We want a battery multirotor crop sprayer for farm-machinery dealers, who sell to spraying contractors. Their jobs are small or wet fields where a tractor sinks. It carries 10 litres (10 kg) a flight and hovers about eight minutes (0.13 h) with a full tank, on 44.4 V and 4.4 kW. Ready to fly it must stay under 35 kg, because two people carry it to the headland. If one motor dies with the tank full, it must still come down under control. It should take a 3 g landing on one side. Flown 1 m over the crop it covers a 4 m strip, at 2 to 2.7 l/min without a change of tips, and it doesn't drip when shut off. Dust, drifting spray and crop chemicals get everywhere.

Contractors already own six-cell 16 Ah packs (22.2 V, 190 x 77 x 65 mm, 1.95 kg), standard flanged spray tips and 11/16-16 nozzle caps, so use those. Between fields it rides in a van beside the water tank, in a space 700 mm wide, 2.4 m long and 750 mm high, and it has to go in and out of there without tools. I also want one thing on the outside that a person can pull to kill every drive.

Plan on 150 a year and a works cost of about 5,500 euros without packs. We're a machining and sheet-metal shop that buys in its moulding. We have no means of cutting or laminating carbon fibre, and an injection mould only pays for shapes that we need several of per machine.

The designer's answer:

## What ten litres asks of the rotors

My budget for the dry aircraft with packs is 17.7 kg. Adding up the pieces in metal and plastic gives about 20 kg before leads and hoses, so I size the flight cases at 30 kg, or 294 N. The other cases are a 3 g landing on one skid, 883 N over two legs, and a 20 N snag at the end of the boom.

The lost motor decides the rotor count. With six rotors, the one opposite the dead one must idle too, and the last four carry 294 / 4 = 74 N each. My rotor gives 71 N at its rated 5,500 rpm. With eight, the three left of the dead rotor's sense carry 49 N each, and the four of the other sense 54, 54, 19 and 19 N. That balances lift, tilt and yaw. At the 35 kg limit the 54 N becomes 63 N, still under 71. Eight it is, on a 1,600 mm circle. Neighbouring shafts are 612 mm apart, so 560 mm propellers pass with 52 mm between tips.

Each rotor hovers at 37 N, 4,000 rpm and 1.07 N m. A 170 rpm/V motor gives 0.056 N m per ampere, so that takes 19 A in the windings, and less from the packs. At 45 A it gives 2.5 N m, and the controller is rated for 60 A. Direct drive needs no gearbox. Thrust runs through the shaft's head and circlip into the lower of two sealed 698 bearings.

## Arms that fold level

Folding the arms down is the obvious way, but from hinge to pod's end an arm measures 617 mm, and its axis stands only 390 mm above ground. So the arms swing level on upright pins until they point ahead or astern: four through 22.5 degrees, then four through 67.5. The folded aircraft stays on its skids.

The arm is a 30 x 1 mm 6061 tube. At 75 N of thrust, 509 mm out from the socket's mouth, its stress is 75 x 509 / 639 = 60 MPa. Full throttle, 6,100 rpm for seconds, adds about 15%. At the hinge, 75 N x 579 mm over ears 32.8 mm apart puts 1.3 kN on each bush of the 6 mm hardened pin. Thrust acts along the pin, so it doesn't work the latch. A spring plunger 21 mm from the pin holds the arm at both ends of its swing, and motor torque loads it with 2.5 / 0.0206 = 121 N. The leads pass between the ears, with slack inside the tube.

## Propellers that lie back

A rigid propeller, turned along its folded arm, would still stand 242 mm past the motor pod, and leave only about 70 mm of the van's length. Hinged blades lie back toward the hub instead. Bought carbon blades are lighter, but 2,400 blades a year pay for two moulds in glass-filled nylon, and the cost aim decides it. A blade of about 42 g centred 119 mm out pulls 0.042 x 0.119 x 639² = 2.0 kN at full throttle, and 1.7 kN at the rated 5,500 rpm. A yoke below and a tie plate above share that pull, and a steel sleeve spreads it over the eye.

## Tank and gear as one frame

A tank hung from the hub would send its landing load through a 2.28 mm plate before it reached the legs. Instead it stands on two cross tubes between the legs, on rubber saddles. Each pair of legs, splayed 16 degrees, makes an A-frame with its tube.

In the one-sided landing each leg takes 441 N, 56 mm out from the knuckle: 25 N m, or 66 MPa in a 20 x 1.5 tube. The skid's overhang sees 441 x 90 / 296 = 134 MPa. Rubber feet stand 4.5 mm below the tees, so they and the overhang give first. The tank is rotationally moulded HDPE. It resists the chemicals, and at 150 a year its tool costs far less than a blow mould.

## A boom instead of nozzles under the motors

Nozzles under the motors would save the boom, but the outermost motors lie only 739 mm from the middle. A 110 degree fan 1 m up reaches 1.43 m sideways, which leaves 0.17 m beyond the 4 m strip. A boom with its last nozzles at 1,260 mm reaches 2.69 m each side.

Each half is a 14 x 1 tube, held by a stay at its middle nozzle. Boom and stay turn on one upright line and swing rearward together. In 7075 the tube yields at a snag of about 60 N (500 MPa x 124 mm³ / 1,026 mm). 6061 would bend at 33 N.

Liquid runs through a strainer to a bought diaphragm pump, a flow meter and a tee, then from nozzle to nozzle. Six 110-015 tips pass 1.8 l/min at 0.75 bar and 3 l/min at 2.1 bar. Spring valves that shut below 0.7 bar stop the drip.

## Current, leads and the kill plug

Hover draws 4,400 / 44.4 = 99 A. Two packs in series lie in trays on the hub, under the dome. The link between them runs through a fused plug on the left side, seen from the front, and pulling it opens the whole circuit. A distribution board between the hub plates gives each arm its own 40 A fuse, so a short costs one rotor. Each pack's two leads make half a twist, and the compass stands on a 130 mm mast above them. Leads leave the bay through rubber seals, and the dome closes on soft foam.

## What the shop makes

Plates are laser cut, and the two hub plates then get their open edges chamfered on the router. Tubes are sawn and drilled in jigs. Hinges, mounts and knuckles are turned or milled, with open slots and bores that a plain cutter reaches. Moulds go to repeated shapes: blades, tee halves and nozzle bodies, and in rubber the feet and saddles. An end nozzle needs only one hose barb, but a body of its own would take another mould for two pieces per machine. So all six nozzles share one body, and a bought rubber cap under a hose clamp shuts the spare barb at each end. The dome is vacuum formed over a simple tool, with sloping sides so that it releases. Motor windings, magnets, bearings, controllers, pump, valves and avionics are bought.

## Building and servicing

The lower plate comes first, with root blocks and board. Then come the rear A-frame, the tank, the front A-frame, the pump and the skids. Finished arms are pinned in and plugged to the board. Booms, panels and upper plate follow, then avionics, propellers, packs and dome, and the kill plug last. The avionics lift off on a hatch, which opens the middle of the board. An arm comes off with one clip and pin, once its latch is out and its leads are unplugged at the speed controller and drawn back.

## Check against the brief

- **10 litres:** met on paper. The tank fills to about 10.2, and a thicker wall or more shrinkage could use that up, so the first mouldings are to be measured.
- **Eight minutes, 44.4 V, 4.4 kW:** missed on paper. 710 Wh x 0.8 / 4,400 W = 0.13 h at 30 kg, with nothing in hand: each kilogram of leads and hoses takes about 5% off. Plates, hinges and mounts must lose what the leads and hoses weigh, and also the valve, pull and adapter leads asked for below; where has to be worked out, and the hover then tested.
- **Under 35 kg:** met by estimate at about 30 kg plus leads and hoses, to be weighed. The dry mass is about 2.3 kg over my own budget even before those. The brief doesn't need those 2.3 kg saved, as the loads and the hover are worked out at 30 kg.
- **One motor lost:** the thrust is there, 54 N against 71. Control is to be tested, and so is how long the hardest-worked motors bear 28 A against their continuous 20 A. If that is shorter than a descent with a full tank, the motors must be larger.
- **3 g landing:** legs and skids hold. The legs see 66 MPa and the skids 441 x 120 / 296 = 179 MPa with the load at a foot's outer end, and 6061 yields at 276. Cross tubes, tees, feet and lower plate are to be drop tested, as the gear has no springs beyond its rubber.
- **4 m strip:** the fans reach it. Evenness under the downwash is to be tested.
- **2 to 2.7 l/min:** met on paper, 1.8 to 3.
- **No drip:** to be tested.
- **Packs, tips and caps:** tips and caps met, by a holder with the 11/16-16 thread and a seat for the standard flange, the packs missed. They fit their trays, but their leads need this aircraft's keyed plugs. The buyer has to name the packs' present plugs, so that adapter leads for them can come with the aircraft; the leads' room under the dome is to be checked, and whether those plugs bear 99 A in a hover and 8 x 45 = 360 A at full throttle.
- **Van space:** met. Folded it is about 540 mm wide, 2,085 long and 621 high, in a space of 700 x 2,400 x 750; the boom sets the length.
- **No tools:** met, with plungers worked by hand.
- **One pull kills all drives:** met only with the propellers at rest, and so missed. While they turn, the plug can't be reached safely, as it lies inside the ring of rotors; the transmitter's switch has to disarm the drives first. The pull must work from well clear of the propellers and break up to 360 A; how it does, and stays in when something snags it, has to be worked out.
- **Dust, spray and chemicals:** missed at the strainer, and otherwise to be tested. The strainer has no shut-off and is cleaned with the tank empty. Clogged under a full tank, it would pour crop chemicals over whoever opens it, so it needs a shut-off valve above it, for which room has to be found: the elbow below hangs only about 66 mm above ground.
- **Cost:** not costed. Stock tube, laser-cut plate, nylon blades and the rotational tank serve it, but the parts list has to be priced against the 5,500 euros before release.
- **150 a year, few moulds, no carbon work:** met. Every injection-moulded shape is needed at least four times per machine, the nozzle body six times.

## Open points

The model that follows doesn't have these changes yet.

- **Hold up its release:** the pull, the shut-off valve, the weight to be saved and the adapter leads. The parts list has to be priced before it too.

design.py (build123d, millimetres) builds the pieces and their assembly, and ends with product, the parts list, where each made piece names the folder of its shop programs. Its other words: bodies: what moves as one, the first standing still; joins: how the copies of a body hold; joints: a tree, each at 0 in the pose drawn; stops: copies that meet at the end of a range; cables: drawn only; order: each copy with the way it comes from, and how far; show: about six seconds of the product at work; bends: pressed aside as the other moves; carries: the load of its use; yearly: how many are made in a year; spec: the ratings, loads, sizes and flows of such a product; drives: what moves each axis; tools: tool points with their payload; balances: it walks, flies, swims or balances. Part 1 of 4:

FILE: design.py
"""Eight-rotor crop sprayer: folding arms, 10 litre tank, folding boom with six nozzles. The front is at -y."""

import functools
import math

from build123d import *


PLATE_T = 2.28
UPPER_T = 1.9
THIN_T = 1.21
TIE_T = 3.42
PANEL_T = 2
PITCH = {3: 0.5, 4: 0.7, 5: 0.8, 8: 1.25}
CLEAR = {3: 3.4, 4: 4.5, 5: 5.5}
LEAD_IN = 0.5
EDGE_BREAK = 0.3  # on cut edges that a hand meets
SLIP = 0.03  # between a pilot or pin and its bore
TUBE_PLAY = 0.12  # a bored seat over its drawn tube, which strays by 0.08
RELIEF = 0.3  # what swings past a stop clears it by this much
RIVET_D, RIVET_HOLE, RIVET_GRIP = 4, 4.1, 3.65  # blind rivets through a sleeve and one wall of the arm tube

# Layout
ARMS = 8
AZIMUTHS = [22.5 + 360 / ARMS * k for k in range(ARMS)]
MOTOR_R = 800
ARM_Z = 390
FOLD_R = 221  # along the arm, from the centre to its hinge pin
FOLDS = [90 - a % 180 for a in AZIMUTHS]  # each arm swings level until it points ahead or astern, so the folded aircraft stands on its skids
SIDE_FOLD, INNER_FOLD = FOLDS[:2]
PROP_ANGLES = [-27, -45, 100, 25, -25, 79, -30, -28]  # the first rotor turns clockwise from above, and the senses alternate

# Hub
HUB_R = 216
HUB_FLAT = 212
HUB_GAP = 50
FLOOR_Z = ARM_Z - HUB_GAP / 2
BELLY_Z = FLOOR_Z - PLATE_T
ROOF_Z = ARM_Z + HUB_GAP / 2
DECK_Z = ROOF_Z + UPPER_T
PANEL_R, PANEL_W = 196, 122
TAB_W, TAB_AT, TAB_PLAY = 16, 35, 0.2
SPACER_D = 8
SPACER_AT = [(sx * x, sy * 75) for sx in (1, -1) for x in (57, 107) for sy in (1, -1)]
GROMMET_HOLE, GROMMET_BORE = 25, 19
RISER_HOLE, RISER_BORE = 20, 15  # the upper grommet, round the loom and the power module's lead
UPPER_GROMMET, LOWER_GROMMET = (0, 108), (0, 170)
DROP_LEADS = [(-4, 0, 4), (0, 5, 2.5), (5, -1, 2.5)]  # x, y and diameter in the lower grommet's skin: pump, pump command, flow meter
BREATHER_AT, BREATHER_R, BREATHER_D, BREATHERS = (0, 85), 6, 3.4, 3  # they give the barometer the outside pressure and drain the bay; the tank's top shields them from spray and downwash
AERIAL_AT, AERIAL_D, AERIAL_L = (0, -176), 8, 80
SMA, SMA_PITCH, SMA_HOLE, COAX_HOLE, COAX_BORE = 6.35, 0.706, 6.5, 16, 12  # 1/4-36 UNS, as on SMA sockets, and the grommet of the aerial's lead
LAMP = (44, 16, 9)
LAMP_SCREWS, LAMP_THREAD, LAMP_HOLE = 32, 7.5, 8

# Dome
DOME_R, DOME_H, DOME_T = 191, 200, 1.5
DOME_SINK = 45  # the ellipse's centre lies this far under the rim, which gives the draft
FLANGE_R, EAR_AT, EAR_R = 195, 200, 8
GASKET_R, GASKET_W, GASKET_T = 187, 7, 6  # extra soft EPDM sealing foam, 4 kPa at most when squeezed by a quarter
DOME_POST_D, DOME_POST_H = 7.1, 6  # M4 self-clinching standoffs, which let the foam be squeezed by a third
DOME_Z = ROOF_Z + DOME_POST_H

# Packs and avionics
PACK = (77, 190, 65)
PACK_X = 82
TRAY_W, TRAY_L, TRAY_H, TRAY_BEND = 81, 194, 22, 1.5
TRAY_SIDE, TRAY_TAB = 170, 40
PAD_T, PACK_PAD_T = 3, 6
STRAP_W, STRAP_T, STRAP_AT, STRAP_SLOT_Z = 20, 1.5, 45, 12
PAD_HOLE = 10
INLET_X, INLET_Y = 11, -128
INLET, INLET_H, INLET_DEEP, INLET_SCREWS, INLET_POLES = (32, 16), 6.5, 14, 44, 16  # the keyed end, toward +x, is plus
INLET_WALL, INLET_NOSE, INLET_PLUG_H = 2, 12, 20
CATCH_W, CATCH_H, CATCH_DEEP = 10, 0.6, 8  # the ribs with which the arming plug latches
INLETS = [Location((side * INLET_X, INLET_Y), side * 90) for side in (1, -1)]  # the left one is turned round, which puts two like packs in series
HATCH, HATCH_SCREWS, CLINCH_HOLE = (72, 176), (56, 160), 4.2  # on M3 self-clinching nuts
STACK_Z = DECK_Z + UPPER_T
STACK_AT = [(sx * 30, sy * 48) for sx in (1, -1) for sy in (1, -1)]
DECK, STANDOFF_H = (72, 110), 40
CONTROLLER, POWER_MODULE, RECEIVER = (47, 72, 18), (40, 28, 14), (46, 36, 12)
MODULE_Y = 24
ANTENNA_D, ANTENNA_H = 60, 16
MAST_H, MAST_LEG, MAST_FOOT, MAST_T, MAST_TOP_D, MAST_APEX = 130, 6, 9, 3, 44, (5, 6)

# Distribution board
BOARD_R, BOARD_T, BOARD_LIFT = 68, 2.6, 10
BOARD_Z = FLOOR_Z + BOARD_LIFT
BOARD_SCREWS = [(58, 0), (0, 58), (-58, 0), (0, -58)]
OUTLET_R, OUTLET_BACK, OUTLET_L, PLUG_L = 53, 2, 17, 14  # the XT60 sockets' pins, and their bodies
SIGNAL_R = 44
TERMINAL_AT = [(9, -18), (-9, -18)]
TERMINAL, TERMINAL_LUG_Z, TERMINAL_LUG_L = (13, 18, 8), 13, 18
TERMINAL_PINS, TERMINAL_GRID, TERMINAL_HOLE = (5, 7), 2.54, 1.6
BRANCH_FUSE_R = 42.5  # each outlet's fuse stands beside it
FUSE_PITCH, FUSE_SLOT = 9.3, (6, 2)  # the blades of an ATO fuse (ISO 8820-3), soldered in plated slots
FUSED_AT = [(-12, 25), (12, 25)]  # pump, power module
LOOM_AT = (0, 10)
AUX_AT = [(-14, -2), (0, -2), (14, -2)]  # pump command on two poles, like the rotors; flow meter and lamp, which take 5 V, on three

# Arm hinge: x runs outward from the upright pin, y and z from the arm's axis. Fork
ROOT_W, ROOT_BACK, ROOT_CORE, ROOT_NOSE = 36, -51, -23, 9
ROOT_BAR, ROOT_SLOT, ROOT_WEB = 12, 19, 8
ROOT_SCREWS = [(x, y) for x in (-45, -17) for y in (13.5, -13.5)]
FORK_H = 39
PIN_D, PIN_OFFSET = 6, 10  # the pin stands on the side that the arm folds to
BUSH_D = 8
EAR_T, KNUCKLE_R = 6, 8
TONGUE_H = FORK_H - 0.2
LATCH_X, LATCH_LOBE, ARM_LATCH_HOLE = 18, 8, 5.1
PLUNGER_D, PLUNGER_PITCH, PLUNGER_PIN, PLUNGER_TRAVEL = 8, 0.75, 5, 5
LATCH_HOLE = PLUNGER_PIN + 0.3
CABLE_HOLE, CABLE_BORE, BUSH_GLUE = 12.6, 10.5, 0.1  # sealed in the root block, lined with a nylon bush in the socket
ARM_LEADS = [(2.2, -1.4, 3.5), (-2.2, -1.4, 3.5), (0, 2.4, 2.5)]  # y, z and diameter: plus, minus, signal
SOCKET_D, EAR_SLOT_END, SOCKET_SHOULDER, SOCKET_FLOOR, SOCKET_END, SOCKET_RIVET = 35, 21.5, 25, 27, 70, 50
ARM_D, ARM_WALL = 30, 1

# Motor mount: origin where the motor's axis crosses the arm's. Its pocket
POD_R, POD_WALL, POD_TOP, POD_BOTTOM, POD_CEILING = 38, 1.5, 19, -18, 3
NECK_R, NECK_START, NECK_END, NECK_FLOOR, NECK_WAY = 18, -40, -74, -39, 24
LUG_END, LUG_Y, LUG_H, CLAMP_AT = -49, 28, 14, [(-67, 23), (-55, 23)]
SLIT_W, SLIT_SAW, SLIT_END = 1.5, 40, (-50, 33)
NECK_RIVET = -58  # opposite the slit; it sets the motor upright and keeps it on its tube
LID_SCREW_R, LID_BOSS_R, POCKET_CORNER = 33.5, 3.6, 5
LID_T, LID_PILOT, FIN_H, FIN_T, FIN_PITCH, FINS, FIN_L = 1.5, 1, 2, 1.4, 6.6, 7, 48
DRAIN_D, DRAIN_AT = 3.4, [(0, 28), (0, -28)]
ESC = (56, 32, 14)
ARM_L = MOTOR_R + NECK_FLOOR - FOLD_R - SOCKET_FLOOR

# Motor 6215
BASE_R, BASE_T, PILOT_D, PILOT_H = 35.5, 2.5, 26, 2
BASE_HUB_R, BASE_HUB_H, BASE_CIRCLE = 22, 7.5, 35  # four M4 on a 35 circle
PHASE_X, PHASE_D, PHASE_LEAD, PHASE_CIRCLE = 28, 11.1, 3.5, 2.4
PHASE_SEAL_D = 12  # a radial seal: the holes in mount and base squeeze its rim by a quarter, and close it on the leads
STATOR_D, STATOR_BORE, STATOR_Z, STATOR_H, SLOTS = 62, 24, 12, 15, 24
BEARING = (8, 19, 6)  # 698
TOWER_H, TOWER_BORE = 28, 16.5
RING_D, RING_H, POLES, AIR_GAP = 69.4, 17, 28, 0.4
BELL_R, BELL_RIM, BELL_ROOF, BELL_TOP, BELL_SEAT, BELL_HUB_R = 36, 3.5, 32, 34.5, 39.5, 15.5
VENT_D, VENT_R, VENTS = 9, 25, 6
SHAFT_HEAD_D, SHAFT_HEAD_H, SHAFT_END, SHAFT_PLAY = 11, 2.5, -2.5, 0.01  # g6: it slides through the inner rings by hand
SHAFT_PRESS, SHAFT_LEAD = 0.04, 1  # oversize of the shaft's seat in the bell, and the taper that leads on to it
SHAFT_SPRING = (8.2, 14, 0.15, 0.6)  # bore, outside, sheet and fitted height of the wave washer that preloads the bearings; 1.08 high when free
CIRCLIP_GROOVE, CIRCLIP_T = 7.6, 0.8  # DIN 471, 8 x 0.8

# Propeller
PROP_R, PROP_PITCH = 280, 203
PIVOT_R, BLADE_ROOT_R, BLADE_ROOT_T, BLADE_SHANK = 22, 13, 6, 15
BLADE_EYE, BLADE_T = 10.1, 7.2  # the boss between the washers
GATE_FLAT = 0.6  # on the root's back: the gate's vestige stays inside the circle that swings past the yoke
WASHER_BORE, WASHER_D, WASHER_T = 10, 16, 1
PIVOT_D, PIVOT_L = 6, 20  # ISO 7379 shoulder screw; its shoulder ends 0.4 under the plate's top, so the nut clamps yoke, sleeve and plate solid
BLADE_SPRING = (10.2, 16, 0.2, 0.8)  # the wave washer that sets the blade's friction; 1.23 high when free
YOKE_T, YOKE_END_R, YOKE_WAIST = 7, 9, 15
TIE_END_R, TIE_WAIST = 8.5, 12
SEAT_R, SEAT_ANGLE = 11.5, 65  # four M3 on a 23 circle
SEAT_AT = [(sx * SEAT_R * math.cos(math.radians(SEAT_ANGLE)), sy * SEAT_R * math.sin(math.radians(SEAT_ANGLE))) for sx in (1, -1) for sy in (1, -1)]
BLADE_GAP = BLADE_SPRING[3] + BLADE_T + 2 * WASHER_T
BLADE_Z = YOKE_T + BLADE_SPRING[3] + WASHER_T + BLADE_T / 2
BLADE_EDGE = 0.9  # blunt enough for filled nylon
BLADE_ROWS = [  # radius, leading edge, trailing edge, thickness, share of the full pitch
    (46, 13.5, -14.5, 5.6, 0.2), (58, 16, -20, 5, 0.55), (72, 19, -28, 4.5, 0.88), (90, 21, -32, 4.4, 1), (115, 21, -31, 4.2, 1), (145, 19, -28, 3.8, 1),
    (180, 17, -24, 3.3, 1), (215, 14, -20, 2.8, 1), (245, 11, -16, 2.3, 1), (265, 7, -13, 1.9, 1), (275, 3, -11, 1.6, 1), (PROP_R, -2, -9, 1.3, 1)]

LEG_D, LEG_WALL, LEG_Y, SPLAY = 20, 1.5, 130, 16
TRACK, SKID_Z, SKID_L = 396, 16, 540
TUBE_D, TUBE_WALL = 18, 1.5  # skids and cross tubes
CROSS_Z = 213


def leg_x(z):
    return TRACK / 2 - (z - SKID_Z) * math.tan(math.radians(SPLAY))


def down_leg(z):
    """Distance along a leg from the hub's underside to the height z."""
    return (BELLY_Z - z) / math.cos(math.radians(SPLAY))


CUP_R, CUP_SLEEVE_R, CUP_FLOOR, CUP_END, CUP_BOLT, CUP_SCREWS = 21, 13, 15, 52, 37, 10.5
LEG_L = round(down_leg(SKID_Z) - CUP_FLOOR - TUBE_D / 2 - 0.5)
JOINT_W, JOINT_H, JOINT_IN, JOINT_FLOOR, JOINT_BOLT, JOINT_COLLAR = 26, 24, -45, -21, -33, 24
CROSS_L = round(2 * (leg_x(CROSS_Z) + JOINT_FLOOR) - 1)
TEE_WALL, TEE_RUN, TEE_BRANCH, TEE_GAP, TEE_WEB = 2.5, 25, 37, 0.4, 2
TEE_BOLT, TEE_RUN_BOLT, TEE_PAD = 28, 18, 13.5
TEE_END_DRAFT = 4  # the mould's halves shut on each other across the three mouths
TEE_BOLTS_AT = [(0, TEE_BOLT), (TEE_RUN_BOLT, 0), (-TEE_RUN_BOLT, 0)]  # through the leg, and twice through the skid
FOOT_L, FOOT_END, FOOT_GRIP = 60, 5, 0.6
FOOT_CELLS, FOOT_CELL_D, FOOT_CELL_R, FOOT_CELL_L = 10, 4.4, 12.4, 50  # they give in a landing

# Tank. Rows: height, half width, half depth, distance of the corner facets
TANK_WALL, FACET_ANGLE = 3, 54
LEDGE_Z, SUMP_Z = 240, 166
TANK_ROWS = [(LEDGE_Z, 180, 151, 165), (354, 172, 143, 141)]  # 6 clear of the hub's screws, for the moulding's scatter and its swelling
FUNNEL_ROWS = [(172, 60, 52, 62), (250, 160, 120, 147)]
SUMP_ROWS = [(SUMP_Z, 68, 56, 68), (192, 72, 60, 72)]
FILLER_Y, SPOUT_W, SPOUT_LOW, SPOUT_TOP = 262, 96, 300, 340  # it fills to the spout's ceiling, 10.2 litres
FILLER_D, FILLER_THREAD, FILLER_PITCH, FILLER_H = 60, 72, 2, 19
CAP_R, CAP_H, CAP_T = 40, 15, 3
SEAL_T, SEAL_SQUEEZE, SIEVE_T, SIEVE_SEAT = 2, 0.4, 1, 63
LUG_X, LUG_D, LUG_T = 50, 20, 10
INSERT_D = 6  # the hole for an M5 heat-set insert
SADDLE, SADDLE_SQUEEZE = 22, 0.6
SLEEVE_D, SLEEVE_BORE, SLEEVE_FLANGE_D, SLEEVE_FLANGE_T = 7.5, 5.3, 12, 1.5
SADDLE_Z = LEDGE_Z - LUG_T - PLATE_T
OUTLET_BORE, OUTLET_THREAD, OUTLET_PITCH, OUTLET_FLANGE, OUTLET_H = 22, 30, 1.5, 3, 17
BOWL_R, BOWL_TIP_R, BOWL_L = 19, 10, 74
G18, G18_PITCH = 9.73, 0.907  # G1/8

# Pump, meter and hoses
PUMP_AT, PUMP_FEET = (-20, 196), [(x, y) for x in (-27, 27) for y in (-14, 22)]
PORT_Y, PORT_H = 176, 22
METER_X, METER_FEET = 50, 15
BRANCH_AT = (30, 160)
HOSE_D, BARB_R, BARB_CREST, CLAMP_W = 8, 3.2, 3.6, 5  # polyurethane hose 8 x 6

# Boom
BOOM_D, BOOM_WALL, BOOM_END = 14, 1, 1272
NOZZLE_X = [365, 810, 1260]
SWING_AT, SWING_LATCH, SWING_NOSE, SWING_H = 32, 19, 60, 21.2
SWING_X = leg_x(CROSS_Z) + SWING_AT
WRIST_D, WRIST_T, WRIST_SHOULDER, WRIST_FLOOR, WRIST_END, WRIST_BOLT = 19, 10, 32, 36, 72, 55
WRIST_LOBE = 6  # metal beyond the latch pin's track
BOOM_L = round(BOOM_END - SWING_X - WRIST_FLOOR)
POST_D, POST_H, POST_PIN = 12, 3, 7  # so low that a folding arm passes over the stay
STAY_D, STAY_WALL, STAY_FLAT, STAY_EYE, STAY_STRAIGHT, STAY_BEND = 8, 1, 18, 7, 34, 24
HANGER_D, HANGER_TOP, HANGER_FOOT = 20, 12, -20
SPIGOT_D, SPIGOT_SCREW, SPIGOT_STEP = 10, -26, -29
NOSE_D, SPIGOT_END = 8, -35.5  # stepped down, so that its O-ring clears the cross hole on the way in
GROOVE_D, GROOVE_W, GROOVE_Z = 5.6, 2, -33  # for an O-ring 5.5 x 1.5, squeezed by a fifth

# Nozzle: z from the boom's axis
STEM_R, SHANK_R, NOZZLE_PAD, RUN_Z, RUN_R, BARB_X = 8, 5.2, 8.3, -41, 5.5, 30
VALVE_Z, VALVE_R, VALVE_MOUTH, VALVE_SEAT, VALVE_THREAD, VALVE_LIFT = -72, 10.5, 25, 12, 16, 1
SEAT_RIM_R, LEDGE_R, DIAPHRAGM_R, DIAPHRAGM_T, DIAPHRAGM_SQUEEZE = 2.5, 5.6, 7.1, 1, 0.2
NOZZLE_FOOT, FOOT_RING_R, FOOT_RING_DEEP = -100, 6.8, 1.2  # the seat of an O-ring 10 x 1.5, squeezed by a fifth
CAP_THREAD, CAP_PITCH = 17.46, 1.588  # 11/16-16 UN, as on standard nozzle caps
HOLDER_R, HOLDER_COLLAR, HOLDER_L, HOLDER_STUD = 9.5, 4, 13, 8
TIP_D, TIP_FLANGE_D, TIP_FLANGE_T, TIP_H = 12.3, 15, 1.6, 8  # a standard flanged tip
TIP_GASKET_T, TIP_GASKET_SQUEEZE = 1.6, 0.3
TIP_Z = NOZZLE_FOOT - HOLDER_L - TIP_GASKET_T + TIP_GASKET_SQUEEZE - TIP_FLANGE_T
TIP_CAP_R, TIP_CAP_H, TIP_CAP_FLOOR = 12, 11, 2.5

UP = (Align.CENTER, Align.CENTER, Align.MIN)
DOWN = (Align.CENTER, Align.CENTER, Align.MAX)


def polar(radius, degrees):
    return radius * math.cos(math.radians(degrees)), radius * math.sin(math.radians(degrees))


def facing(at, way):
    """A place whose z axis points along way."""
    return Location(Plane(origin=at, z_dir=way))


def revolved(profile, at=Location(), mode=Mode.ADD):
    """Adds or cuts the solid that a (radius, height) profile sweeps about the z axis of at."""
    with Locations(at):
        add(Solid.revolve(Face(Wire.make_polygon([(r, 0, z) for r, z in profile])), 360, Axis.Z), mode=mode)


def drilled(at, way, d, depth, point=False):
    """Cuts a hole from at along way; a blind one ends in the drill's point."""
    revolved([(0, 0), (d / 2, 0), (d / 2, depth), (0, depth + 0.3 * d * point)], facing(at, way), Mode.SUBTRACT)


def tapped(at, way, d, depth):
    """Cuts a blind metric thread; its core hole goes three pitches deeper."""
    core, floor = (d - PITCH[d]) / 2, depth + 3 * PITCH[d]
    revolved([(0, 0), (d / 2, 0), (d / 2, depth), (core, depth), (core, floor), (0, floor + 0.6 * core)], facing(at, way), Mode.SUBTRACT)


def lead_in(at, way, d):
    """Chamfers the mouth of a bore that runs from at along way."""
    revolved([(0, 0), (d / 2 + LEAD_IN, 0), (d / 2, LEAD_IN), (0, LEAD_IN)], facing(at, way), Mode.SUBTRACT)


def corners(sketch, *points):
    """The sketch's vertices nearest to the points."""
    return [sketch.vertices().sort_by_distance((x, y, 0))[0] for x, y in points]


def tube(d, wall, length, holes=(), rivets=()):
    """A tube along x, with cross holes (x, direction, diameter) and rivet holes in one wall (x, side)."""
    with BuildPart() as part:
        with BuildSketch(Plane.YZ):
            Circle(d / 2)
            Circle(d / 2 - wall, mode=Mode.SUBTRACT)
        extrude(amount=length)
        for x, way, size in holes:
            drilled(Vector(x, 0, 0) - Vector(way) * d, way, size, 2 * d)
        for x, way in rivets:
            drilled((x, 0, 0), way, RIVET_HOLE, d)
    return part.part


def turned(profile):
    with BuildPart() as part:
        revolved(profile)
    return part.part


def ring(bore, outside, height):
    return turned([(bore / 2, 0), (outside / 2, 0), (outside / 2, height), (bore / 2, height)])


# ---------------------------------------------------------------- hub


def hub_outline():
    """What both hub plates share: the outline, the panels' slots and the holes for root blocks and spacers."""
    with BuildSketch() as plate:
        Circle(HUB_R)
        RegularPolygon(HUB_FLAT, ARMS, major_radius=False, mode=Mode.INTERSECT)
        with PolarLocations(0, ARMS), Locations((PANEL_R, TAB_AT), (PANEL_R, -TAB_AT)):
            Rectangle(PANEL_T + TAB_PLAY, TAB_W + TAB_PLAY, mode=Mode.SUBTRACT)
        with PolarLocations(FOLD_R, ARMS, AZIMUTHS[0]), Locations(*ROOT_SCREWS):
            Circle(CLEAR[4] / 2, mode=Mode.SUBTRACT)
        with Locations(*SPACER_AT):
            Circle(CLEAR[4] / 2, mode=Mode.SUBTRACT)
    return plate.sketch


def keyed(wide, thick):
    """A two-pole connector's outline, with the end toward +x chamfered as its key."""
    with BuildSketch() as plan:
        Rectangle(wide, thick)
        chamfer(plan.vertices().group_by(Axis.X)[-1], 0.3 * thick)
    return plan.sketch


def inlet_cutout():
    """The keyed window and the screw holes of a panel socket, which fits one way round only."""
    with BuildSketch() as cutout:
        add(keyed(INLET[0] + 0.4, INLET[1] + 0.4))
        with GridLocations(INLET_SCREWS, 0, 2, 1):
            Circle(CLEAR[3] / 2)
    return cutout.sketch


def open_edges(plate):
    """On both faces of a hub plate: its rim, its windows and the slots that the panels' tabs enter. Round holes stay as cut."""
    faces = plate.faces().sort_by(Axis.Z)
    return [edge for face in (faces[0], faces[-1]) for wire in face.wires() if len(wire.edges()) > 1 for edge in wire.edges()]


def make_lower_plate():
    """The floor of the electronics bay, closed but for its breather."""
    with BuildPart() as plate:
        with BuildSketch():
            add(hub_outline())
            with Locations((SWING_X, LEG_Y), (-SWING_X, LEG_Y)):  # ears for the stay posts
                Circle(POST_D - 2)
                Circle(CLEAR[4] / 2, mode=Mode.SUBTRACT)
            with GridLocations(2 * leg_x(BELLY_Z), 2 * LEG_Y, 2, 2), GridLocations(2 * CUP_SCREWS, 2 * CUP_SCREWS, 2, 2):
                Circle(CLEAR[4] / 2, mode=Mode.SUBTRACT)
            with Locations(*BOARD_SCREWS):
                Circle(CLEAR[3] / 2, mode=Mode.SUBTRACT)
            with Locations(AERIAL_AT):
                Circle(SMA_HOLE / 2, mode=Mode.SUBTRACT)
            with Locations(LOWER_GROMMET):
                Circle(GROMMET_HOLE / 2, mode=Mode.SUBTRACT)
            with Locations(BREATHER_AT), PolarLocations(BREATHER_R, BREATHERS, 90):
                Circle(BREATHER_D / 2, mode=Mode.SUBTRACT)
        extrude(amount=PLATE_T)
        chamfer(open_edges(plate), EDGE_BREAK)
    return plate.part


def make_upper_plate():
    with BuildPart() as plate:
        with BuildSketch():
            add(hub_outline())
            with PolarLocations(EAR_AT, 4, 45):
                Circle(DOME_POST_D / 2, mode=Mode.SUBTRACT)
            Circle(BOARD_R + 4, mode=Mode.SUBTRACT)  # with hatch and trays off, the board comes out here
            with GridLocations(*HATCH_SCREWS, 2, 2):
                Circle(CLINCH_HOLE / 2, mode=Mode.SUBTRACT)
            with Locations(UPPER_GROMMET):
                Circle(RISER_HOLE / 2, mode=Mode.SUBTRACT)
            with Locations(*INLETS):
                add(inlet_cutout(), mode=Mode.SUBTRACT)
            with Locations(AERIAL_AT):
                Circle(COAX_HOLE / 2, mode=Mode.SUBTRACT)
            with GridLocations(2 * PACK_X, 0, 2, 1):  # windows inside the dome's gasket; these two open the motor plugs to a hand once the trays are off
                RectangleRounded(64, 116, 14, mode=Mode.SUBTRACT)
            with Locations((0, 152)):
                RectangleRounded(80, 44, 14, mode=Mode.SUBTRACT)
            with GridLocations(300, 0, 2, 1):
                RectangleRounded(36, 70, 14, mode=Mode.SUBTRACT)
            with Locations((48, -122), (-48, -122), (56, 114), (-56, 114)):
                RectangleRounded(32, 40, 12, mode=Mode.SUBTRACT)
            with GridLocations(2 * leg_x(BELLY_Z), 2 * LEG_Y, 2, 2):  # a key reaches the leg sockets' screws
                RectangleRounded(2 * CUP_SCREWS + 10, 2 * CUP_SCREWS + 10, 5, mode=Mode.SUBTRACT)
        extrude(amount=UPPER_T)
        chamfer(open_edges(plate), EDGE_BREAK)
    return plate.part


def make_hatch():
    """It carries the avionics, and lifts off with them to open the middle of the distribution board."""
    with BuildPart() as hatch:
        with BuildSketch():
            RectangleRounded(*HATCH, 6)
            with Locations(*STACK_AT):
                Circle(CLEAR[3] / 2, mode=Mode.SUBTRACT)
            with GridLocations(*HATCH_SCREWS, 2, 2):
                Circle(CLEAR[3] / 2, mode=Mode.SUBTRACT)
        extrude(amount=UPPER_T)
    return hatch.part


def panel_outline():
    with BuildSketch() as panel:
        Rectangle(PANEL_W, HUB_GAP - 0.1)
        with GridLocations(2 * TAB_AT, 0, 2, 1):
            Rectangle(TAB_W, HUB_GAP + 2 * UPPER_T)
    return panel.sketch


def make_side_panel():
    with BuildPart() as panel:
        extrude(panel_outline(), amount=PANEL_T)
    return panel.part


def make_lamp_panel():
    with BuildPart() as panel:
        extrude(panel_outline(), amount=PANEL_T)
        Hole(LAMP_HOLE / 2)
        with GridLocations(LAMP_SCREWS, 0, 2, 1):
            Hole(CLEAR[3] / 2)
    return panel.part


def make_arming_panel():
    # On the left of the hub; of metal, as the arming plug is pushed and pulled on it
    with BuildPart() as panel:
        extrude(panel_outline(), amount=UPPER_T)
        extrude(inlet_cutout(), amount=UPPER_T, mode=Mode.SUBTRACT)
    return panel.part


SPACER_THREAD = 9


def make_hub_spacer():
    r = SPACER_D / 2
    with BuildPart() as spacer:
        revolved([(0, 0), (r - 0.4, 0), (r, 0.4), (r, HUB_GAP - 0.4), (r - 0.4, HUB_GAP), (0, HUB_GAP)])
        tapped((0, 0, 0), (0, 0, 1), 4, SPACER_THREAD)
        tapped((0, 0, HUB_GAP), (0, 0, -1), 4, SPACER_THREAD)
    return spacer.part


def dome_body(inset):
    """The dome's outer skin, or what lies inset inside it, from the rim's underside up."""
    high = DOME_H + DOME_SINK - inset
    with BuildPart() as body:
        with BuildSketch(Plane.XZ):
            with Locations((0, -DOME_SINK)):
                Ellipse(DOME_R - inset, high)
            Rectangle(DOME_R, high, align=(Align.MIN, Align.MIN), mode=Mode.INTERSECT)
        revolve(axis=Axis.Z)
    return body.part


def dome_rim():
    with BuildSketch() as rim:
        Circle(FLANGE_R)
        with PolarLocations(EAR_AT, 4, 45):
            Circle(EAR_R)
        fillet(rim.vertices().filter_by(lambda v: abs(math.hypot(v.X, v.Y) - FLANGE_R) < 0.01), 12)
        with PolarLocations(EAR_AT, 4, 45):
            Circle(CLEAR[4] / 2, mode=Mode.SUBTRACT)
    return rim.sketch


def make_dome():
    with BuildPart() as dome:
        extrude(dome_rim(), amount=DOME_T)
        add(dome_body(0))
        add(dome_body(DOME_T), mode=Mode.SUBTRACT)
    return dome.part


def make_dome_gasket():
    return ring(2 * GASKET_R, 2 * (GASKET_R + GASKET_W), GASKET_T)


def tray_section(width):
    """A channel of that inside width, with its bends."""
    with BuildSketch() as section:
        RectangleRounded(width + 2 * THIN_T, 2 * TRAY_H, TRAY_BEND + THIN_T, align=(Align.CENTER, Align.MIN))
        with Locations((0, THIN_T)):
            RectangleRounded(width, 2 * TRAY_H, TRAY_BEND, align=(Align.CENTER, Align.MIN), mode=Mode.SUBTRACT)
        Rectangle(2 * width, TRAY_H, align=(Align.CENTER, Align.MIN), mode=Mode.INTERSECT)
    return section.sketch


TRAY_HOLES = [(x - PACK_X, y) for x, y in SPACER_AT if x > 0]
STRAP_SLOT = (STRAP_W + 2, 3)


def make_battery_tray():
    with BuildPart() as tray:
        extrude(Plane.XZ * tray_section(TRAY_W), amount=TRAY_SIDE / 2, both=True)
        extrude(Plane.YZ * tray_section(TRAY_L), amount=TRAY_TAB / 2, both=True)
        with BuildSketch(Plane.YZ), Locations((STRAP_AT, STRAP_SLOT_Z), (-STRAP_AT, STRAP_SLOT_Z)):
            RectangleRounded(*STRAP_SLOT, 1)
        extrude(amount=TRAY_W, both=True, mode=Mode.SUBTRACT)
        with Locations(*TRAY_HOLES):
            Hole(CLEAR[4] / 2)
    return tray.part


def make_battery_pad():
    """It holds the pack above the heads of the tray's screws, and leaves them open to a key."""
    with BuildPart() as pad:
        with BuildSketch():
            RectangleRounded(PACK[0] - 3, TRAY_SIDE, 4)
            with Locations(*TRAY_HOLES):
                Circle(PAD_HOLE / 2, mode=Mode.SUBTRACT)
        extrude(amount=PACK_PAD_T)
    return pad.part


def make_controller_pad():
    with BuildPart() as pad:
        with BuildSketch():
            RectangleRounded(CONTROLLER[0] - 4, CONTROLLER[1] - 4, 4)
        extrude(amount=PAD_T)
    return pad.part


def make_deck():
    with BuildPart() as deck:
        with BuildSketch():
            RectangleRounded(*DECK, 6)
            with Locations(*STACK_AT):
                Circle(CLEAR[3] / 2, mode=Mode.SUBTRACT)
            with GridLocations(0, DECK[1], 1, 2):  # cable ways
                RectangleRounded(36, 22, 6, mode=Mode.SUBTRACT)
        extrude(amount=PANEL_T)
    return deck.part


def make_antenna_mast():
    """Four legs carry the compass up into the dome's crown, away from the packs and the main leads."""
    x, y = STACK_AT[0]
    foot = Vector(x, y - MAST_FOOT, MAST_T)
    with BuildPart() as mast:
        with BuildSketch(), Locations((x, y - MAST_FOOT / 2)):
            SlotCenterToCenter(MAST_FOOT, MAST_FOOT, rotation=90)
        extrude(amount=MAST_T)
        leg = Vector(*MAST_APEX, MAST_H - MAST_T) - foot
        with BuildSketch(Plane(foot)):
            Circle(MAST_LEG / 2)
        extrude(amount=leg.length, dir=leg.normalized())
        with Locations((0, 0, MAST_H)):
            Cylinder(MAST_TOP_D / 2, MAST_T, align=DOWN)
        mirror(about=Plane.XZ)
        mirror(about=Plane.YZ)
        with Locations(*STACK_AT):
            Hole(CLEAR[3] / 2)
    return mast.part


def make_distribution_board():
    with BuildPart() as board:
        with BuildSketch():
            Circle(BOARD_R)
            with Locations(*BOARD_SCREWS):
                Circle(1.6, mode=Mode.SUBTRACT)
            with PolarLocations(OUTLET_R, ARMS, AZIMUTHS[0]), GridLocations(0, 7.2, 1, 2):  # the XT60 sockets' pins
                Circle(1.35, mode=Mode.SUBTRACT)
            with PolarLocations(BRANCH_FUSE_R, ARMS), GridLocations(FUSE_PITCH, 0, 2, 1):
                SlotOverall(*FUSE_SLOT, mode=Mode.SUBTRACT)
            with Locations(*TERMINAL_AT), GridLocations(TERMINAL_GRID, TERMINAL_GRID, *TERMINAL_PINS):
                Circle(TERMINAL_HOLE / 2, mode=Mode.SUBTRACT)
            with Locations(*FUSED_AT), GridLocations(5, 0, 2, 1):  # the XT30 sockets' pins
                Circle(0.9, mode=Mode.SUBTRACT)
        extrude(amount=BOARD_T)
    return board.part


# ---------------------------------------------------------------- arm


def root_outline():
    """The root block from the side, before its fork is cut: two bars between the plates, a core, and an upper cheek that reaches out to the latch."""
    high, reach = HUB_GAP / 2, LATCH_X + LATCH_LOBE
    with BuildSketch() as side:
        Polygon((ROOT_BACK, -high), (ROOT_NOSE, -high), (ROOT_NOSE, 0), (reach, FORK_H / 2), (reach, high), (ROOT_BACK, high), align=None)
        with Locations((ROOT_BACK, 0)):
            RectangleRounded(2 * (ROOT_CORE - ROOT_BACK), HUB_GAP - 2 * ROOT_BAR, 8, mode=Mode.SUBTRACT)
    return side.sketch


def root_plan():
    """The root block from above: its cheeks narrow toward the latch."""
    wide, reach = ROOT_W / 2, LATCH_X + LATCH_LOBE
    with BuildSketch() as plan:
        Polygon((ROOT_BACK, -wide), (ROOT_NOSE, -wide), (reach, 2 - LATCH_LOBE), (reach, LATCH_LOBE - 2), (ROOT_NOSE, wide), (ROOT_BACK, wide), align=None)
        fillet(plan.vertices().group_by(Axis.X)[-1], LATCH_LOBE - 2)
    return plan.sketch


ROOT_THREAD = 9.5
PIN_BORES = [(0, PIN_OFFSET), (0, -PIN_OFFSET)]  # one block serves either hand


def make_root_block():
    with BuildPart() as block:
        extrude(Plane.XZ * root_outline(), amount=ROOT_W / 2, both=True)
        extrude(root_plan(), amount=HUB_GAP / 2, both=True, mode=Mode.INTERSECT)
        with Locations((-KNUCKLE_R, 0, 0)):  # the fork; its cheeks and the pin take the thrust, its floor stops the swing at both ends
            Box(HUB_GAP, ROOT_W, FORK_H, align=(Align.MIN, Align.CENTER, Align.CENTER), mode=Mode.SUBTRACT)
        with Locations((-KNUCKLE_R - ROOT_WEB, 0, 0)):
            Box(HUB_GAP, ROOT_SLOT, HUB_GAP, align=(Align.MAX, Align.CENTER, Align.CENTER), mode=Mode.SUBTRACT)
        drilled((0, 0, 0), (-1, 0, 0), CABLE_HOLE, -ROOT_CORE)
        for at in PIN_BORES:
            drilled((*at, HUB_GAP / 2), (0, 0, -1), PIN_D, HUB_GAP)
            lead_in((*at, HUB_GAP / 2), (0, 0, -1), PIN_D)
        drilled((LATCH_X, 0, HUB_GAP / 2), (0, 0, -1), PLUNGER_D, HUB_GAP / 2)
        for x, y in ROOT_SCREWS:
            for side in (1, -1):
                if x < ROOT_CORE:
                    drilled((x, y, side * HUB_GAP / 2), (0, 0, -side), 4, ROOT_BAR + 2)
                else:
                    tapped((x, y, side * HUB_GAP / 2), (0, 0, -side), 4, ROOT_THREAD)
    return block.part


def swung_to(x, y, fold):
    """The point of the arm socket that comes to (x, y) when the arm has swung through fold."""
    cos, sin = polar(1, fold)
    return x * cos + (y - PIN_OFFSET) * sin, PIN_OFFSET - x * sin + (y - PIN_OFFSET) * cos


def ear_outline(fold):
    """The arm socket's ears from above: a pad on their back stops the spread arm, a heel beside the pin the folded one. The latch pin rides on their face from hole to hole."""
    wide, r = ROOT_W / 2, KNUCKLE_R - RELIEF
    knuckle = (-r, PIN_OFFSET + r * math.tan(math.radians(fold / 2)))
    heel = [swung_to(x, y, fold) for x, y in ((-r, wide - 5), (-KNUCKLE_R, wide - 3), (-KNUCKLE_R, wide))]
    with BuildSketch() as ear:
        Polygon((-KNUCKLE_R, -wide), (SOCKET_SHOULDER, -wide), (SOCKET_SHOULDER, wide), *heel[::-1], knuckle, (-r, 0), (-KNUCKLE_R, -4), align=None)
        fillet(corners(ear, knuckle), r)
        fillet(corners(ear, (-KNUCKLE_R, -wide)), 6)
    return ear.sketch


def latch_holes(fold):
    """Spread and folded."""
    return [(LATCH_X, 0), swung_to(LATCH_X, 0, fold)]


def sleeve_profile(d, bore, shoulder, floor, end, way=0.0):
    """A socket's sleeve with its lead-in, as (radius, length)."""
    r, inner = d / 2, (bore + TUBE_PLAY) / 2
    return [(way / 2, shoulder), (r, shoulder), (r, end - 1), (r - 1, end), (inner + 0.5, end), (inner, end - 0.5), (inner, floor), (way / 2, floor)]


ALONG_X = Rot(0, 90, 0)
SOCKET_SLEEVE = sleeve_profile(SOCKET_D, ARM_D, SOCKET_SHOULDER, SOCKET_FLOOR, SOCKET_END, CABLE_HOLE)


def arm_socket(fold):
    """Both ears are alike: turned over, the socket folds the other way."""
    with BuildPart() as socket:
        extrude(ear_outline(fold), amount=TONGUE_H / 2, both=True)
        with Locations((EAR_SLOT_END, 0, 0)):  # the leads pass between the ears
            Box(HUB_GAP, 2 * ROOT_W, TONGUE_H - 2 * EAR_T, align=(Align.MAX, Align.CENTER, Align.CENTER), mode=Mode.SUBTRACT)
        drilled((0, 0, 0), (1, 0, 0), CABLE_HOLE, SOCKET_FLOOR)
        revolved(SOCKET_SLEEVE, ALONG_X)
        for at, d in (((0, PIN_OFFSET), BUSH_D), *((at, ARM_LATCH_HOLE) for at in latch_holes(fold))):
            drilled((*at, TONGUE_H / 2), (0, 0, -1), d, TONGUE_H)
        for side in (1, -1):
            lead_in((0, PIN_OFFSET, side * TONGUE_H / 2), (0, 0, -side), BUSH_D)
        with BuildSketch(Plane.XZ), Locations((-KNUCKLE_R, 0)), GridLocations(0, TONGUE_H, 1, 2):  # chamfers that find the fork
            RegularPolygon(LEAD_IN, 4)
        extrude(amount=ROOT_W, both=True, mode=Mode.SUBTRACT)
        drilled((SOCKET_RIVET, SOCKET_D, 0), (0, -1, 0), RIVET_HOLE, 2 * SOCKET_D)
    return socket.part


def make_arm_socket():
    return arm_socket(SIDE_FOLD)


def make_inner_arm_socket():
    return arm_socket(INNER_FOLD)


CLIP_GROOVE, CLIP_D = {PIN_D: 5, POST_PIN: 6}, {PIN_D: 11, POST_PIN: 12}  # DIN 6799
CLIP_T = 0.7


def pin_profile(grip):
    """A headed hinge pin that reaches down through grip, with the groove for its E-clip and a run-out for the grinding wheel."""
    r, groove, end = (PIN_D - SLIP) / 2, -grip - 0.1, -grip - 2.6
    neck = CLIP_GROOVE[PIN_D] / 2
    return [(0, end), (r - 0.5, end), (r, end + 0.5), (r, groove - 0.8), (neck, groove - 0.8), (neck, groove), (r, groove), (r, -0.8), (r - 0.2, -0.8), (r - 0.2, 0), (5, 0), (5, 2), (4.5, 2.5), (0, 2.5)]


def make_arm_pin():
    return turned(pin_profile(HUB_GAP))


ARM_HOLES = [(SOCKET_RIVET - SOCKET_FLOOR, (0, 1, 0), RIVET_HOLE)]
ARM_RIVETS = [(ARM_L + NECK_RIVET - NECK_FLOOR, (0, -1, 0))]


def make_arm_tube():
    """Socket and motor mount are riveted to its wall at holes from one jig; nothing crosses the bore where the leads lie."""
    return tube(ARM_D, ARM_WALL, ARM_L, ARM_HOLES, ARM_RIVETS)


LID_SCREWS = [polar(LID_SCREW_R, 45 + 90 * k) for k in range(4)]
MOTOR_SCREWS = [polar(BASE_CIRCLE / 2, 45 + 90 * k) for k in range(4)]
LID_THREAD = 7.5


def pod_pocket(inset=0.0):
    """The room for the speed controller, between the four bosses of the lid's screws."""
    with BuildSketch() as pocket:
        Circle(POD_R - POD_WALL - inset)
        with Locations(*LID_SCREWS):
            Circle(LID_BOSS_R + inset, mode=Mode.SUBTRACT)
        fillet(pocket.vertices().filter_by(lambda v: abs(v.Y) > 1 and math.hypot(v.X, v.Y) > POD_R - POD_WALL - inset - 0.01), POCKET_CORNER - inset)
    return pocket.sketch


def pod_outline():
    with BuildSketch() as plan:
        Circle(POD_R)
        Rectangle(-NECK_END, 2 * NECK_R, align=(Align.MAX, Align.CENTER))
        with Locations((LUG_END, 0)):
            Rectangle(LUG_END - NECK_END, LUG_Y, align=(Align.MAX, Align.MIN))
        fillet(corners(plan, (-POD_R + 5, NECK_R), (-POD_R + 5, -NECK_R), (LUG_END, NECK_R)), 6)
    return plan.sketch


def neck_outline():
    """The clamp round the arm tube, with its lug, seen along the arm."""
    with BuildSketch() as neck:
        Circle(SOCKET_D / 2)
        Rectangle(LUG_Y, LUG_H, align=(Align.MIN, Align.CENTER))
        fillet(corners(neck, (NECK_R - 2, LUG_H / 2), (NECK_R - 2, -LUG_H / 2)), 5)
    return neck.sketch


def make_motor_mount():
    with BuildPart() as mount:
        extrude(Plane.XY.offset(POD_BOTTOM) * pod_outline(), amount=POD_TOP - POD_BOTTOM)
        with BuildSketch(Plane.YZ.offset(NECK_END)):
            Circle(POD_R)
            add(neck_outline(), mode=Mode.SUBTRACT)
        extrude(amount=NECK_START - NECK_END, mode=Mode.SUBTRACT)
        extrude(Plane.XY.offset(POD_BOTTOM) * pod_pocket(), amount=POD_TOP - POD_CEILING - POD_BOTTOM, mode=Mode.SUBTRACT)
        r, depth = (ARM_D + TUBE_PLAY) / 2, NECK_FLOOR - NECK_END
        revolved([(0, 0), (r + 0.5, 0), (r, 0.5), (r, depth), (0, depth)], facing((NECK_END, 0, 0), (1, 0, 0)), Mode.SUBTRACT)
        drilled((NECK_FLOOR, 0, 0), (1, 0, 0), NECK_WAY, 10)
        drilled((NECK_RIVET, 0, 0), (0, -1, 0), RIVET_HOLE, NECK_R)
        with BuildSketch(), Locations((SLIT_END[0] - SLIT_SAW / 2, SLIT_END[1])):  # the clamp's slit, as a saw leaves it
            SlotCenterToCenter(SLIT_SAW, SLIT_SAW)
        extrude(amount=SLIT_W / 2, both=True, mode=Mode.SUBTRACT)
        for x, y in CLAMP_AT:
            drilled((x, y, 0), (0, 0, 1), CLEAR[4], NECK_R)
            drilled((x, y, 0), (0, 0, -1), 4, NECK_R)
        for at, d in [((0, 0), PILOT_D + SLIP), ((PHASE_X, 0), PHASE_D), *((at, CLEAR[4]) for at in MOTOR_SCREWS)]:
            drilled((*at, POD_TOP), (0, 0, -1), d, POD_CEILING)
        lead_in((0, 0, POD_TOP), (0, 0, -1), PILOT_D + SLIP)
        for at in LID_SCREWS:
            tapped((*at, POD_BOTTOM), (0, 0, 1), 3, LID_THREAD)
    return mount.part


def make_mount_lid():
    """The lid under the mount is the speed controller's heat sink, and drains the pocket."""
    with BuildPart() as lid:
        Cylinder(POD_R, LID_T, align=DOWN)
        extrude(pod_pocket(0.15), amount=LID_PILOT)
        with BuildSketch(Plane.XY.offset(-LID_T)), GridLocations(0, FIN_PITCH, 1, FINS):
            Rectangle(FIN_L, FIN_T)
        extrude(amount=-FIN_H)
        with Locations(*LID_SCREWS):
            Hole(CLEAR[3] / 2)
        with Locations(*DRAIN_AT):
            Hole(DRAIN_D / 2)
    return lid.part


# ---------------------------------------------------------------- motor and propeller

SEAT = (BEARING[1] - 0.015) / 2  # N7
TOWER_R = (STATOR_BORE - 0.04) / 2  # room for the stator's glue
BASE_UPPER = [(TOWER_R - 0.5, TOWER_H), (TOWER_R, TOWER_H - 0.5), (TOWER_R, STATOR_Z), (TOWER_R + 2, STATOR_Z), (TOWER_R + 2, BASE_HUB_H), (BASE_HUB_R, BASE_HUB_H), (BASE_HUB_R, BASE_T),
              (BASE_R - EDGE_BREAK, BASE_T), (BASE_R, BASE_T - EDGE_BREAK)]
BASE_LOWER = [(PILOT_D / 2 - 0.5, -PILOT_H), (PILOT_D / 2, -PILOT_H + 0.5), (PILOT_D / 2, 0), (BASE_R - EDGE_BREAK, 0), (BASE_R, EDGE_BREAK)]
BASE_UPPER_SEAT = [(SEAT + 0.3, TOWER_H), (SEAT, TOWER_H - 0.3), (SEAT, TOWER_H - BEARING[2]), (TOWER_BORE / 2, TOWER_H - BEARING[2])]
BASE_LOWER_SEAT = [(SEAT + 0.5, -PILOT_H), (SEAT, -PILOT_H + 0.5), (SEAT, BEARING[2]), (TOWER_BORE / 2, BEARING[2])]


def make_motor_base():
    with BuildPart() as base:
        revolved(BASE_LOWER + BASE_UPPER[::-1] + BASE_UPPER_SEAT + BASE_LOWER_SEAT[::-1])
        for at in MOTOR_SCREWS:
            drilled((*at, 0), (0, 0, 1), 4, BASE_HUB_H)
        drilled((PHASE_X, 0, 0), (0, 0, 1), PHASE_D, BASE_HUB_H)
    return base.part


RING_TOP = STATOR_Z + (STATOR_H + RING_H) / 2
RING_SEAT = (RING_D + 0.04) / 2  # room for the magnet ring's glue
BELL_OUTSIDE = [(BELL_HUB_R - 0.5, BELL_SEAT), (BELL_HUB_R, BELL_SEAT - 0.5), (BELL_HUB_R, BELL_TOP), (BELL_R - 2.5, BELL_TOP), (BELL_R, BELL_TOP - 2.5), (BELL_R, BELL_RIM)]
BELL_INSIDE = [(RING_SEAT + 0.4, BELL_RIM), (RING_SEAT, BELL_RIM + 0.4), (RING_SEAT, RING_TOP), (RING_SEAT - 1.7, RING_TOP), (RING_SEAT - 1.7, BELL_ROOF)]
BELL_BORE = BEARING[0]  # reamed H7; the shaft's journal slips through, and its seat is pressed in
BELL_VENTS = [polar(VENT_R, 360 / VENTS * (k + 0.5)) for k in range(VENTS)]


def make_motor_bell():
    with BuildPart() as bell:
        revolved(BELL_OUTSIDE + BELL_INSIDE + [(BELL_BORE / 2, BELL_ROOF), (BELL_BORE / 2, BELL_SEAT - 0.4), (BELL_BORE / 2 + 0.4, BELL_SEAT)])
        for at, d in [*((at, VENT_D) for at in BELL_VENTS), *((at, 3) for at in SEAT_AT)]:
            drilled((*at, BELL_SEAT), (0, 0, -1), d, BELL_SEAT - BELL_ROOF)
    return bell.part


SHAFT_R = (BEARING[0] - SHAFT_PLAY) / 2
PRESS_R = (BELL_BORE + SHAFT_PRESS) / 2
SHAFT_TAPER = [(SHAFT_R, BELL_ROOF - SHAFT_LEAD), (PRESS_R, BELL_ROOF)]
SHAFT_PROFILE = [(0, SHAFT_END), (SHAFT_R - 0.5, SHAFT_END), (SHAFT_R, SHAFT_END + 0.5), (SHAFT_R, -0.9), (CIRCLIP_GROOVE / 2, -0.9), (CIRCLIP_GROOVE / 2, 0), (SHAFT_R, 0),
                 *SHAFT_TAPER, (PRESS_R, BELL_SEAT - 0.9), (SHAFT_R - 0.2, BELL_SEAT - 0.9), (SHAFT_R - 0.2, BELL_SEAT),
                 (SHAFT_HEAD_D / 2, BELL_SEAT), (SHAFT_HEAD_D / 2, BELL_SEAT + SHAFT_HEAD_H - 0.5), (SHAFT_HEAD_D / 2 - 0.5, BELL_SEAT + SHAFT_HEAD_H), (0, BELL_SEAT + SHAFT_HEAD_H)]
COLLAR_BORE, COLLAR_D, COLLAR_STEP, COLLAR_H = BEARING[0] + 0.1, 11, 1.5, BELL_ROOF - TOWER_H - SHAFT_SPRING[3]
COLLAR_OUTSIDE = [(COLLAR_D / 2, 0), (COLLAR_D / 2, COLLAR_STEP), (SHAFT_SPRING[1] / 2, COLLAR_STEP), (SHAFT_SPRING[1] / 2, COLLAR_H)]
PHASE_HOLES = [polar(PHASE_CIRCLE, angle) for angle in (180, -60, 60)]


def make_motor_shaft():
    """Its head holds the bell against the thrust and is the pilot of the propeller's yoke."""
    return turned(SHAFT_PROFILE)


def make_shaft_spacer():
    """It bears on the upper inner ring alone; its flange seats the wave washer."""
    return turned([(COLLAR_BORE / 2, 0), *COLLAR_OUTSIDE, (COLLAR_BORE / 2, COLLAR_H)])


def yoke_outline():
    with BuildSketch() as plan:
        SlotCenterToCenter(2 * PIVOT_R, 2 * YOKE_END_R)
        Circle(BELL_HUB_R)
        fillet(plan.vertices().filter_by(lambda v: 1 < abs(v.X) < PIVOT_R - 1 and abs(v.Y) > 1), 5)
    return plan.sketch


YOKE_BLOCK = (2 * (PIVOT_R - BLADE_ROOT_R - RELIEF), YOKE_WAIST, BLADE_GAP - 0.5)  # stops the blades; the top plate clears it, and seats on the sleeves
BLADE_SWING = 92
TIE_HOLE = PIVOT_D + SLIP
BLADE_SLEEVE = (PIVOT_D + 0.1, BLADE_EYE - 0.2, BLADE_GAP)

def make_prop_yoke():
    with BuildPart() as yoke:
        extrude(yoke_outline(), amount=YOKE_T)
        with Locations((0, 0, YOKE_T)):
            Box(*YOKE_BLOCK, align=UP)
        Hole((SHAFT_HEAD_D + SLIP) / 2)
        lead_in((0, 0, 0), (0, 0, 1), SHAFT_HEAD_D + SLIP)
        with Locations(*SEAT_AT):
            Hole(CLEAR[3] / 2)
        with GridLocations(2 * PIVOT_R, 0, 2, 1):
            Hole(PIVOT_D / 2)
    return yoke.part


def make_prop_plate():
    """It ties the two pivots together against the blades' pull of 1.7 kN."""
    with BuildPart() as plate:
        with BuildSketch() as plan:
            Rectangle(2 * PIVOT_R, TIE_WAIST)
            with GridLocations(2 * PIVOT_R, 0, 2, 1):
                Circle(TIE_END_R)
            fillet(plan.vertices().filter_by(lambda v: abs(abs(v.Y) - TIE_WAIST / 2) < 0.01), 8)
            with GridLocations(2 * PIVOT_R, 0, 2, 1):
                Circle(TIE_HOLE / 2, mode=Mode.SUBTRACT)
        extrude(amount=TIE_T)
    return plate.part


def make_blade_sleeve():
    """The blade turns on it. It takes the nut's clamping force, and spreads the blade's pull over the eye at 24 MPa."""
    return ring(*BLADE_SLEEVE)


def blade_stations(hand):
    """Across the blade at each station: points of the mean line with the half thickness there. The leading edge is at hand * y."""
    shares = [0, 0.04, 0.14, 0.3, 0.5, 0.75, 1]
    yield [(Vector(BLADE_SHANK, hand * BLADE_ROOT_R * (1 - 2 * s), 0), BLADE_ROOT_T / 2) for s in shares]
    for radius, lead, trail, thick, twist in BLADE_ROWS:
        slope, chord, flat = twist * PROP_PITCH / (2 * math.pi * radius), lead - trail, (1 - twist) ** 2
        edge = BLADE_EDGE + (thick - BLADE_EDGE) * flat
        yield [(Vector(radius - PIVOT_R, hand * (lead - s * chord), slope * (lead - s * chord) + 0.14 * twist * chord * s * (1 - s)),
                (edge + (thick - edge) * 2.6 * math.sqrt(s) * (1 - s)) / 2) for s in shares]


def blade(hand):
    sections = []
    for station in blade_stations(hand):
        back, face = ([p + Vector(0, 0, side * half) for p, half in station] for side in (1, -1))
        curves = [Edge.make_spline(points, parameters=list(range(len(points)))) for points in (back, face[::-1])]
        sections.append(Wire([curves[0], Edge.make_line(back[-1], face[-1]), curves[1], Edge.make_line(face[0], back[0])]))
    with BuildPart() as part:
        with BuildSketch():
            Circle(BLADE_ROOT_R)
            Rectangle(2 * (BLADE_ROOT_R - GATE_FLAT), 2 * BLADE_ROOT_R, mode=Mode.INTERSECT)
            Rectangle(BLADE_SHANK, 2 * BLADE_ROOT_R, align=(Align.MIN, Align.CENTER))
        extrude(amount=BLADE_ROOT_T / 2, both=True)
        Cylinder(WASHER_D / 2, BLADE_T)
        Hole(BLADE_EYE / 2)
        add(Solid.make_loft(sections))
    return part.part


def make_blade_cw():
    return blade(-1)


def make_blade_ccw():
    return blade(1)


# ---------------------------------------------------------------- landing gear

CUP_FACE = Rot(0, SPLAY, 0)  # the slanted face that lies on the hub
CUP_OUTSIDE = [(CUP_SLEEVE_R - 1, -CUP_END), (CUP_SLEEVE_R, 1 - CUP_END), (CUP_SLEEVE_R, -21), (CUP_R, -12), (CUP_R, 8)]
LEG_SEAT = LEG_D + TUBE_PLAY
CUP_INSIDE = [(LEG_SEAT / 2 + 0.5, -CUP_END), (LEG_SEAT / 2, 0.5 - CUP_END), (LEG_SEAT / 2, -CUP_FLOOR), (7, -CUP_FLOOR)]
CUP_THREAD = 9


def make_leg_socket():
    with BuildPart() as socket:
        revolved(CUP_OUTSIDE + [(7, 8)] + CUP_INSIDE[::-1])
        with Locations(CUP_FACE):
            Box(4 * CUP_R, 4 * CUP_R, CUP_R, align=UP, mode=Mode.SUBTRACT)
        face = Plane(CUP_FACE)
        for x in (CUP_SCREWS, -CUP_SCREWS):
            for y in (CUP_SCREWS, -CUP_SCREWS):
                tapped(face.from_local_coords((x, y)), -face.z_dir, 4, CUP_THREAD)
        drilled((0, CUP_R, -CUP_BOLT), (0, -1, 0), CLEAR[4], 2 * CUP_R)
    return socket.part


LEG_HOLES = [(CUP_BOLT - CUP_FLOOR, (0, 1, 0), CLEAR[4]), (down_leg(CROSS_Z) - CUP_FLOOR, (0, 1, 0), CLEAR[4]), (down_leg(SKID_Z) - CUP_FLOOR - TEE_BOLT, (0, 0, 1), CLEAR[4])]
CROSS_HOLES = [(CROSS_L / 2 + side * x, way, d) for side in (1, -1) for x, way, d in ((leg_x(CROSS_Z) + JOINT_BOLT, (0, 1, 0), CLEAR[4]), (LUG_X, (0, 0, 1), SLEEVE_D + 0.1))]
SKID_HOLES = [(SKID_L / 2 + leg + side * TEE_RUN_BOLT, (0, 1, 0), CLEAR[4]) for leg in (LEG_Y, -LEG_Y) for side in (1, -1)]


def make_leg():
    return tube(LEG_D, LEG_WALL, LEG_L, LEG_HOLES)


def make_cross_tube():
    return tube(TUBE_D, TUBE_WALL, CROSS_L, CROSS_HOLES)


def make_skid():
    return tube(TUBE_D, TUBE_WALL, SKID_L, SKID_HOLES)


LEG_WAY = Vector(math.sin(math.radians(SPLAY)), 0, -math.cos(math.radians(SPLAY)))  # down a right leg
CROSS_SOCKET = 18.256  # a 23/32 inch drill
FORK_GAP = WRIST_T + 0.2
FORK_FLOOR = SWING_AT - WRIST_D / 2


def knuckle_outline(fork):
    """A knuckle from the front: a collar round the leg, a socket toward the tank and, at the rear, the boom's fork."""
    with BuildSketch() as side:
        Rectangle(JOINT_W, 2 * JOINT_COLLAR, rotation=SPLAY)
        Rectangle(-JOINT_IN, JOINT_H, align=(Align.MAX, Align.CENTER))
        if fork:
            Rectangle(SWING_NOSE, SWING_H, align=(Align.MIN, Align.CENTER))
        roots = [v for v in side.vertices() if abs(v.X) < JOINT_W and abs(v.Y) <= JOINT_H / 2]
        fillet(roots, 5)
    return side.sketch


def knuckle(fork):
    with BuildPart() as part:
        extrude(Plane.XZ * knuckle_outline(fork), amount=JOINT_W / 2, both=True)
        drilled(LEG_WAY * -JOINT_COLLAR, LEG_WAY, LEG_SEAT, 2 * JOINT_COLLAR)
        drilled((JOINT_IN, 0, 0), (1, 0, 0), CROSS_SOCKET, JOINT_FLOOR - JOINT_IN, point=True)
        lead_in(LEG_WAY * -JOINT_COLLAR, LEG_WAY, LEG_SEAT)
        lead_in((JOINT_IN, 0, 0), (1, 0, 0), CROSS_SOCKET)
        for x in (0, JOINT_BOLT):
            drilled((x, JOINT_W, 0), (0, -1, 0), CLEAR[4], 2 * JOINT_W)
        if fork:
            with Locations((FORK_FLOOR, 0, 0)):
                Box(SWING_NOSE, JOINT_W, FORK_GAP, align=(Align.MIN, Align.CENTER, Align.CENTER), mode=Mode.SUBTRACT)
            drilled((SWING_AT, 0, SWING_H / 2), (0, 0, -1), PIN_D, SWING_H)
            lead_in((SWING_AT, 0, SWING_H / 2), (0, 0, -1), PIN_D)
            drilled((SWING_AT + SWING_LATCH, 0, SWING_H / 2), (0, 0, -1), PLUNGER_D, SWING_H / 2)
    return part.part


def make_front_knuckle():
    return knuckle(False)


def make_boom_knuckle():
    return knuckle(True)


def tee_body():
    """Half a skid tee before its seats are cut: the skid runs along x, the leg along y, the halves meet on z = 0."""
    run, branch = TUBE_D / 2 + TEE_WALL, LEG_D / 2 + TEE_WALL
    with BuildPart() as half:
        Cylinder(run, 2 * TEE_RUN + 2, rotation=(0, 90, 0))
        revolved([(0, 0), (run - 0.5, 0), (branch, run), (branch, TEE_BRANCH + 1), (0, TEE_BRANCH + 1)], Rot(-90, 0, 0))
        with BuildSketch():
            Polygon((-TEE_RUN + 2, 0), (TEE_RUN - 2, 0), (TEE_RUN - 2, run), (branch - 1, TEE_BRANCH - 8), (1 - branch, TEE_BRANCH - 8), (2 - TEE_RUN, run), align=None)  # gussets
        extrude(amount=TEE_GAP + TEE_WEB, taper=2)
        with Locations(*TEE_BOLTS_AT):
            Cone(5.5, 5, TEE_PAD, align=UP)
        with BuildSketch(Plane.XY.offset(TEE_GAP)):
            Rectangle(2 * TEE_RUN, 2 * TEE_BRANCH)
        extrude(amount=TEE_BRANCH, taper=TEE_END_DRAFT, mode=Mode.INTERSECT)
    return half.part
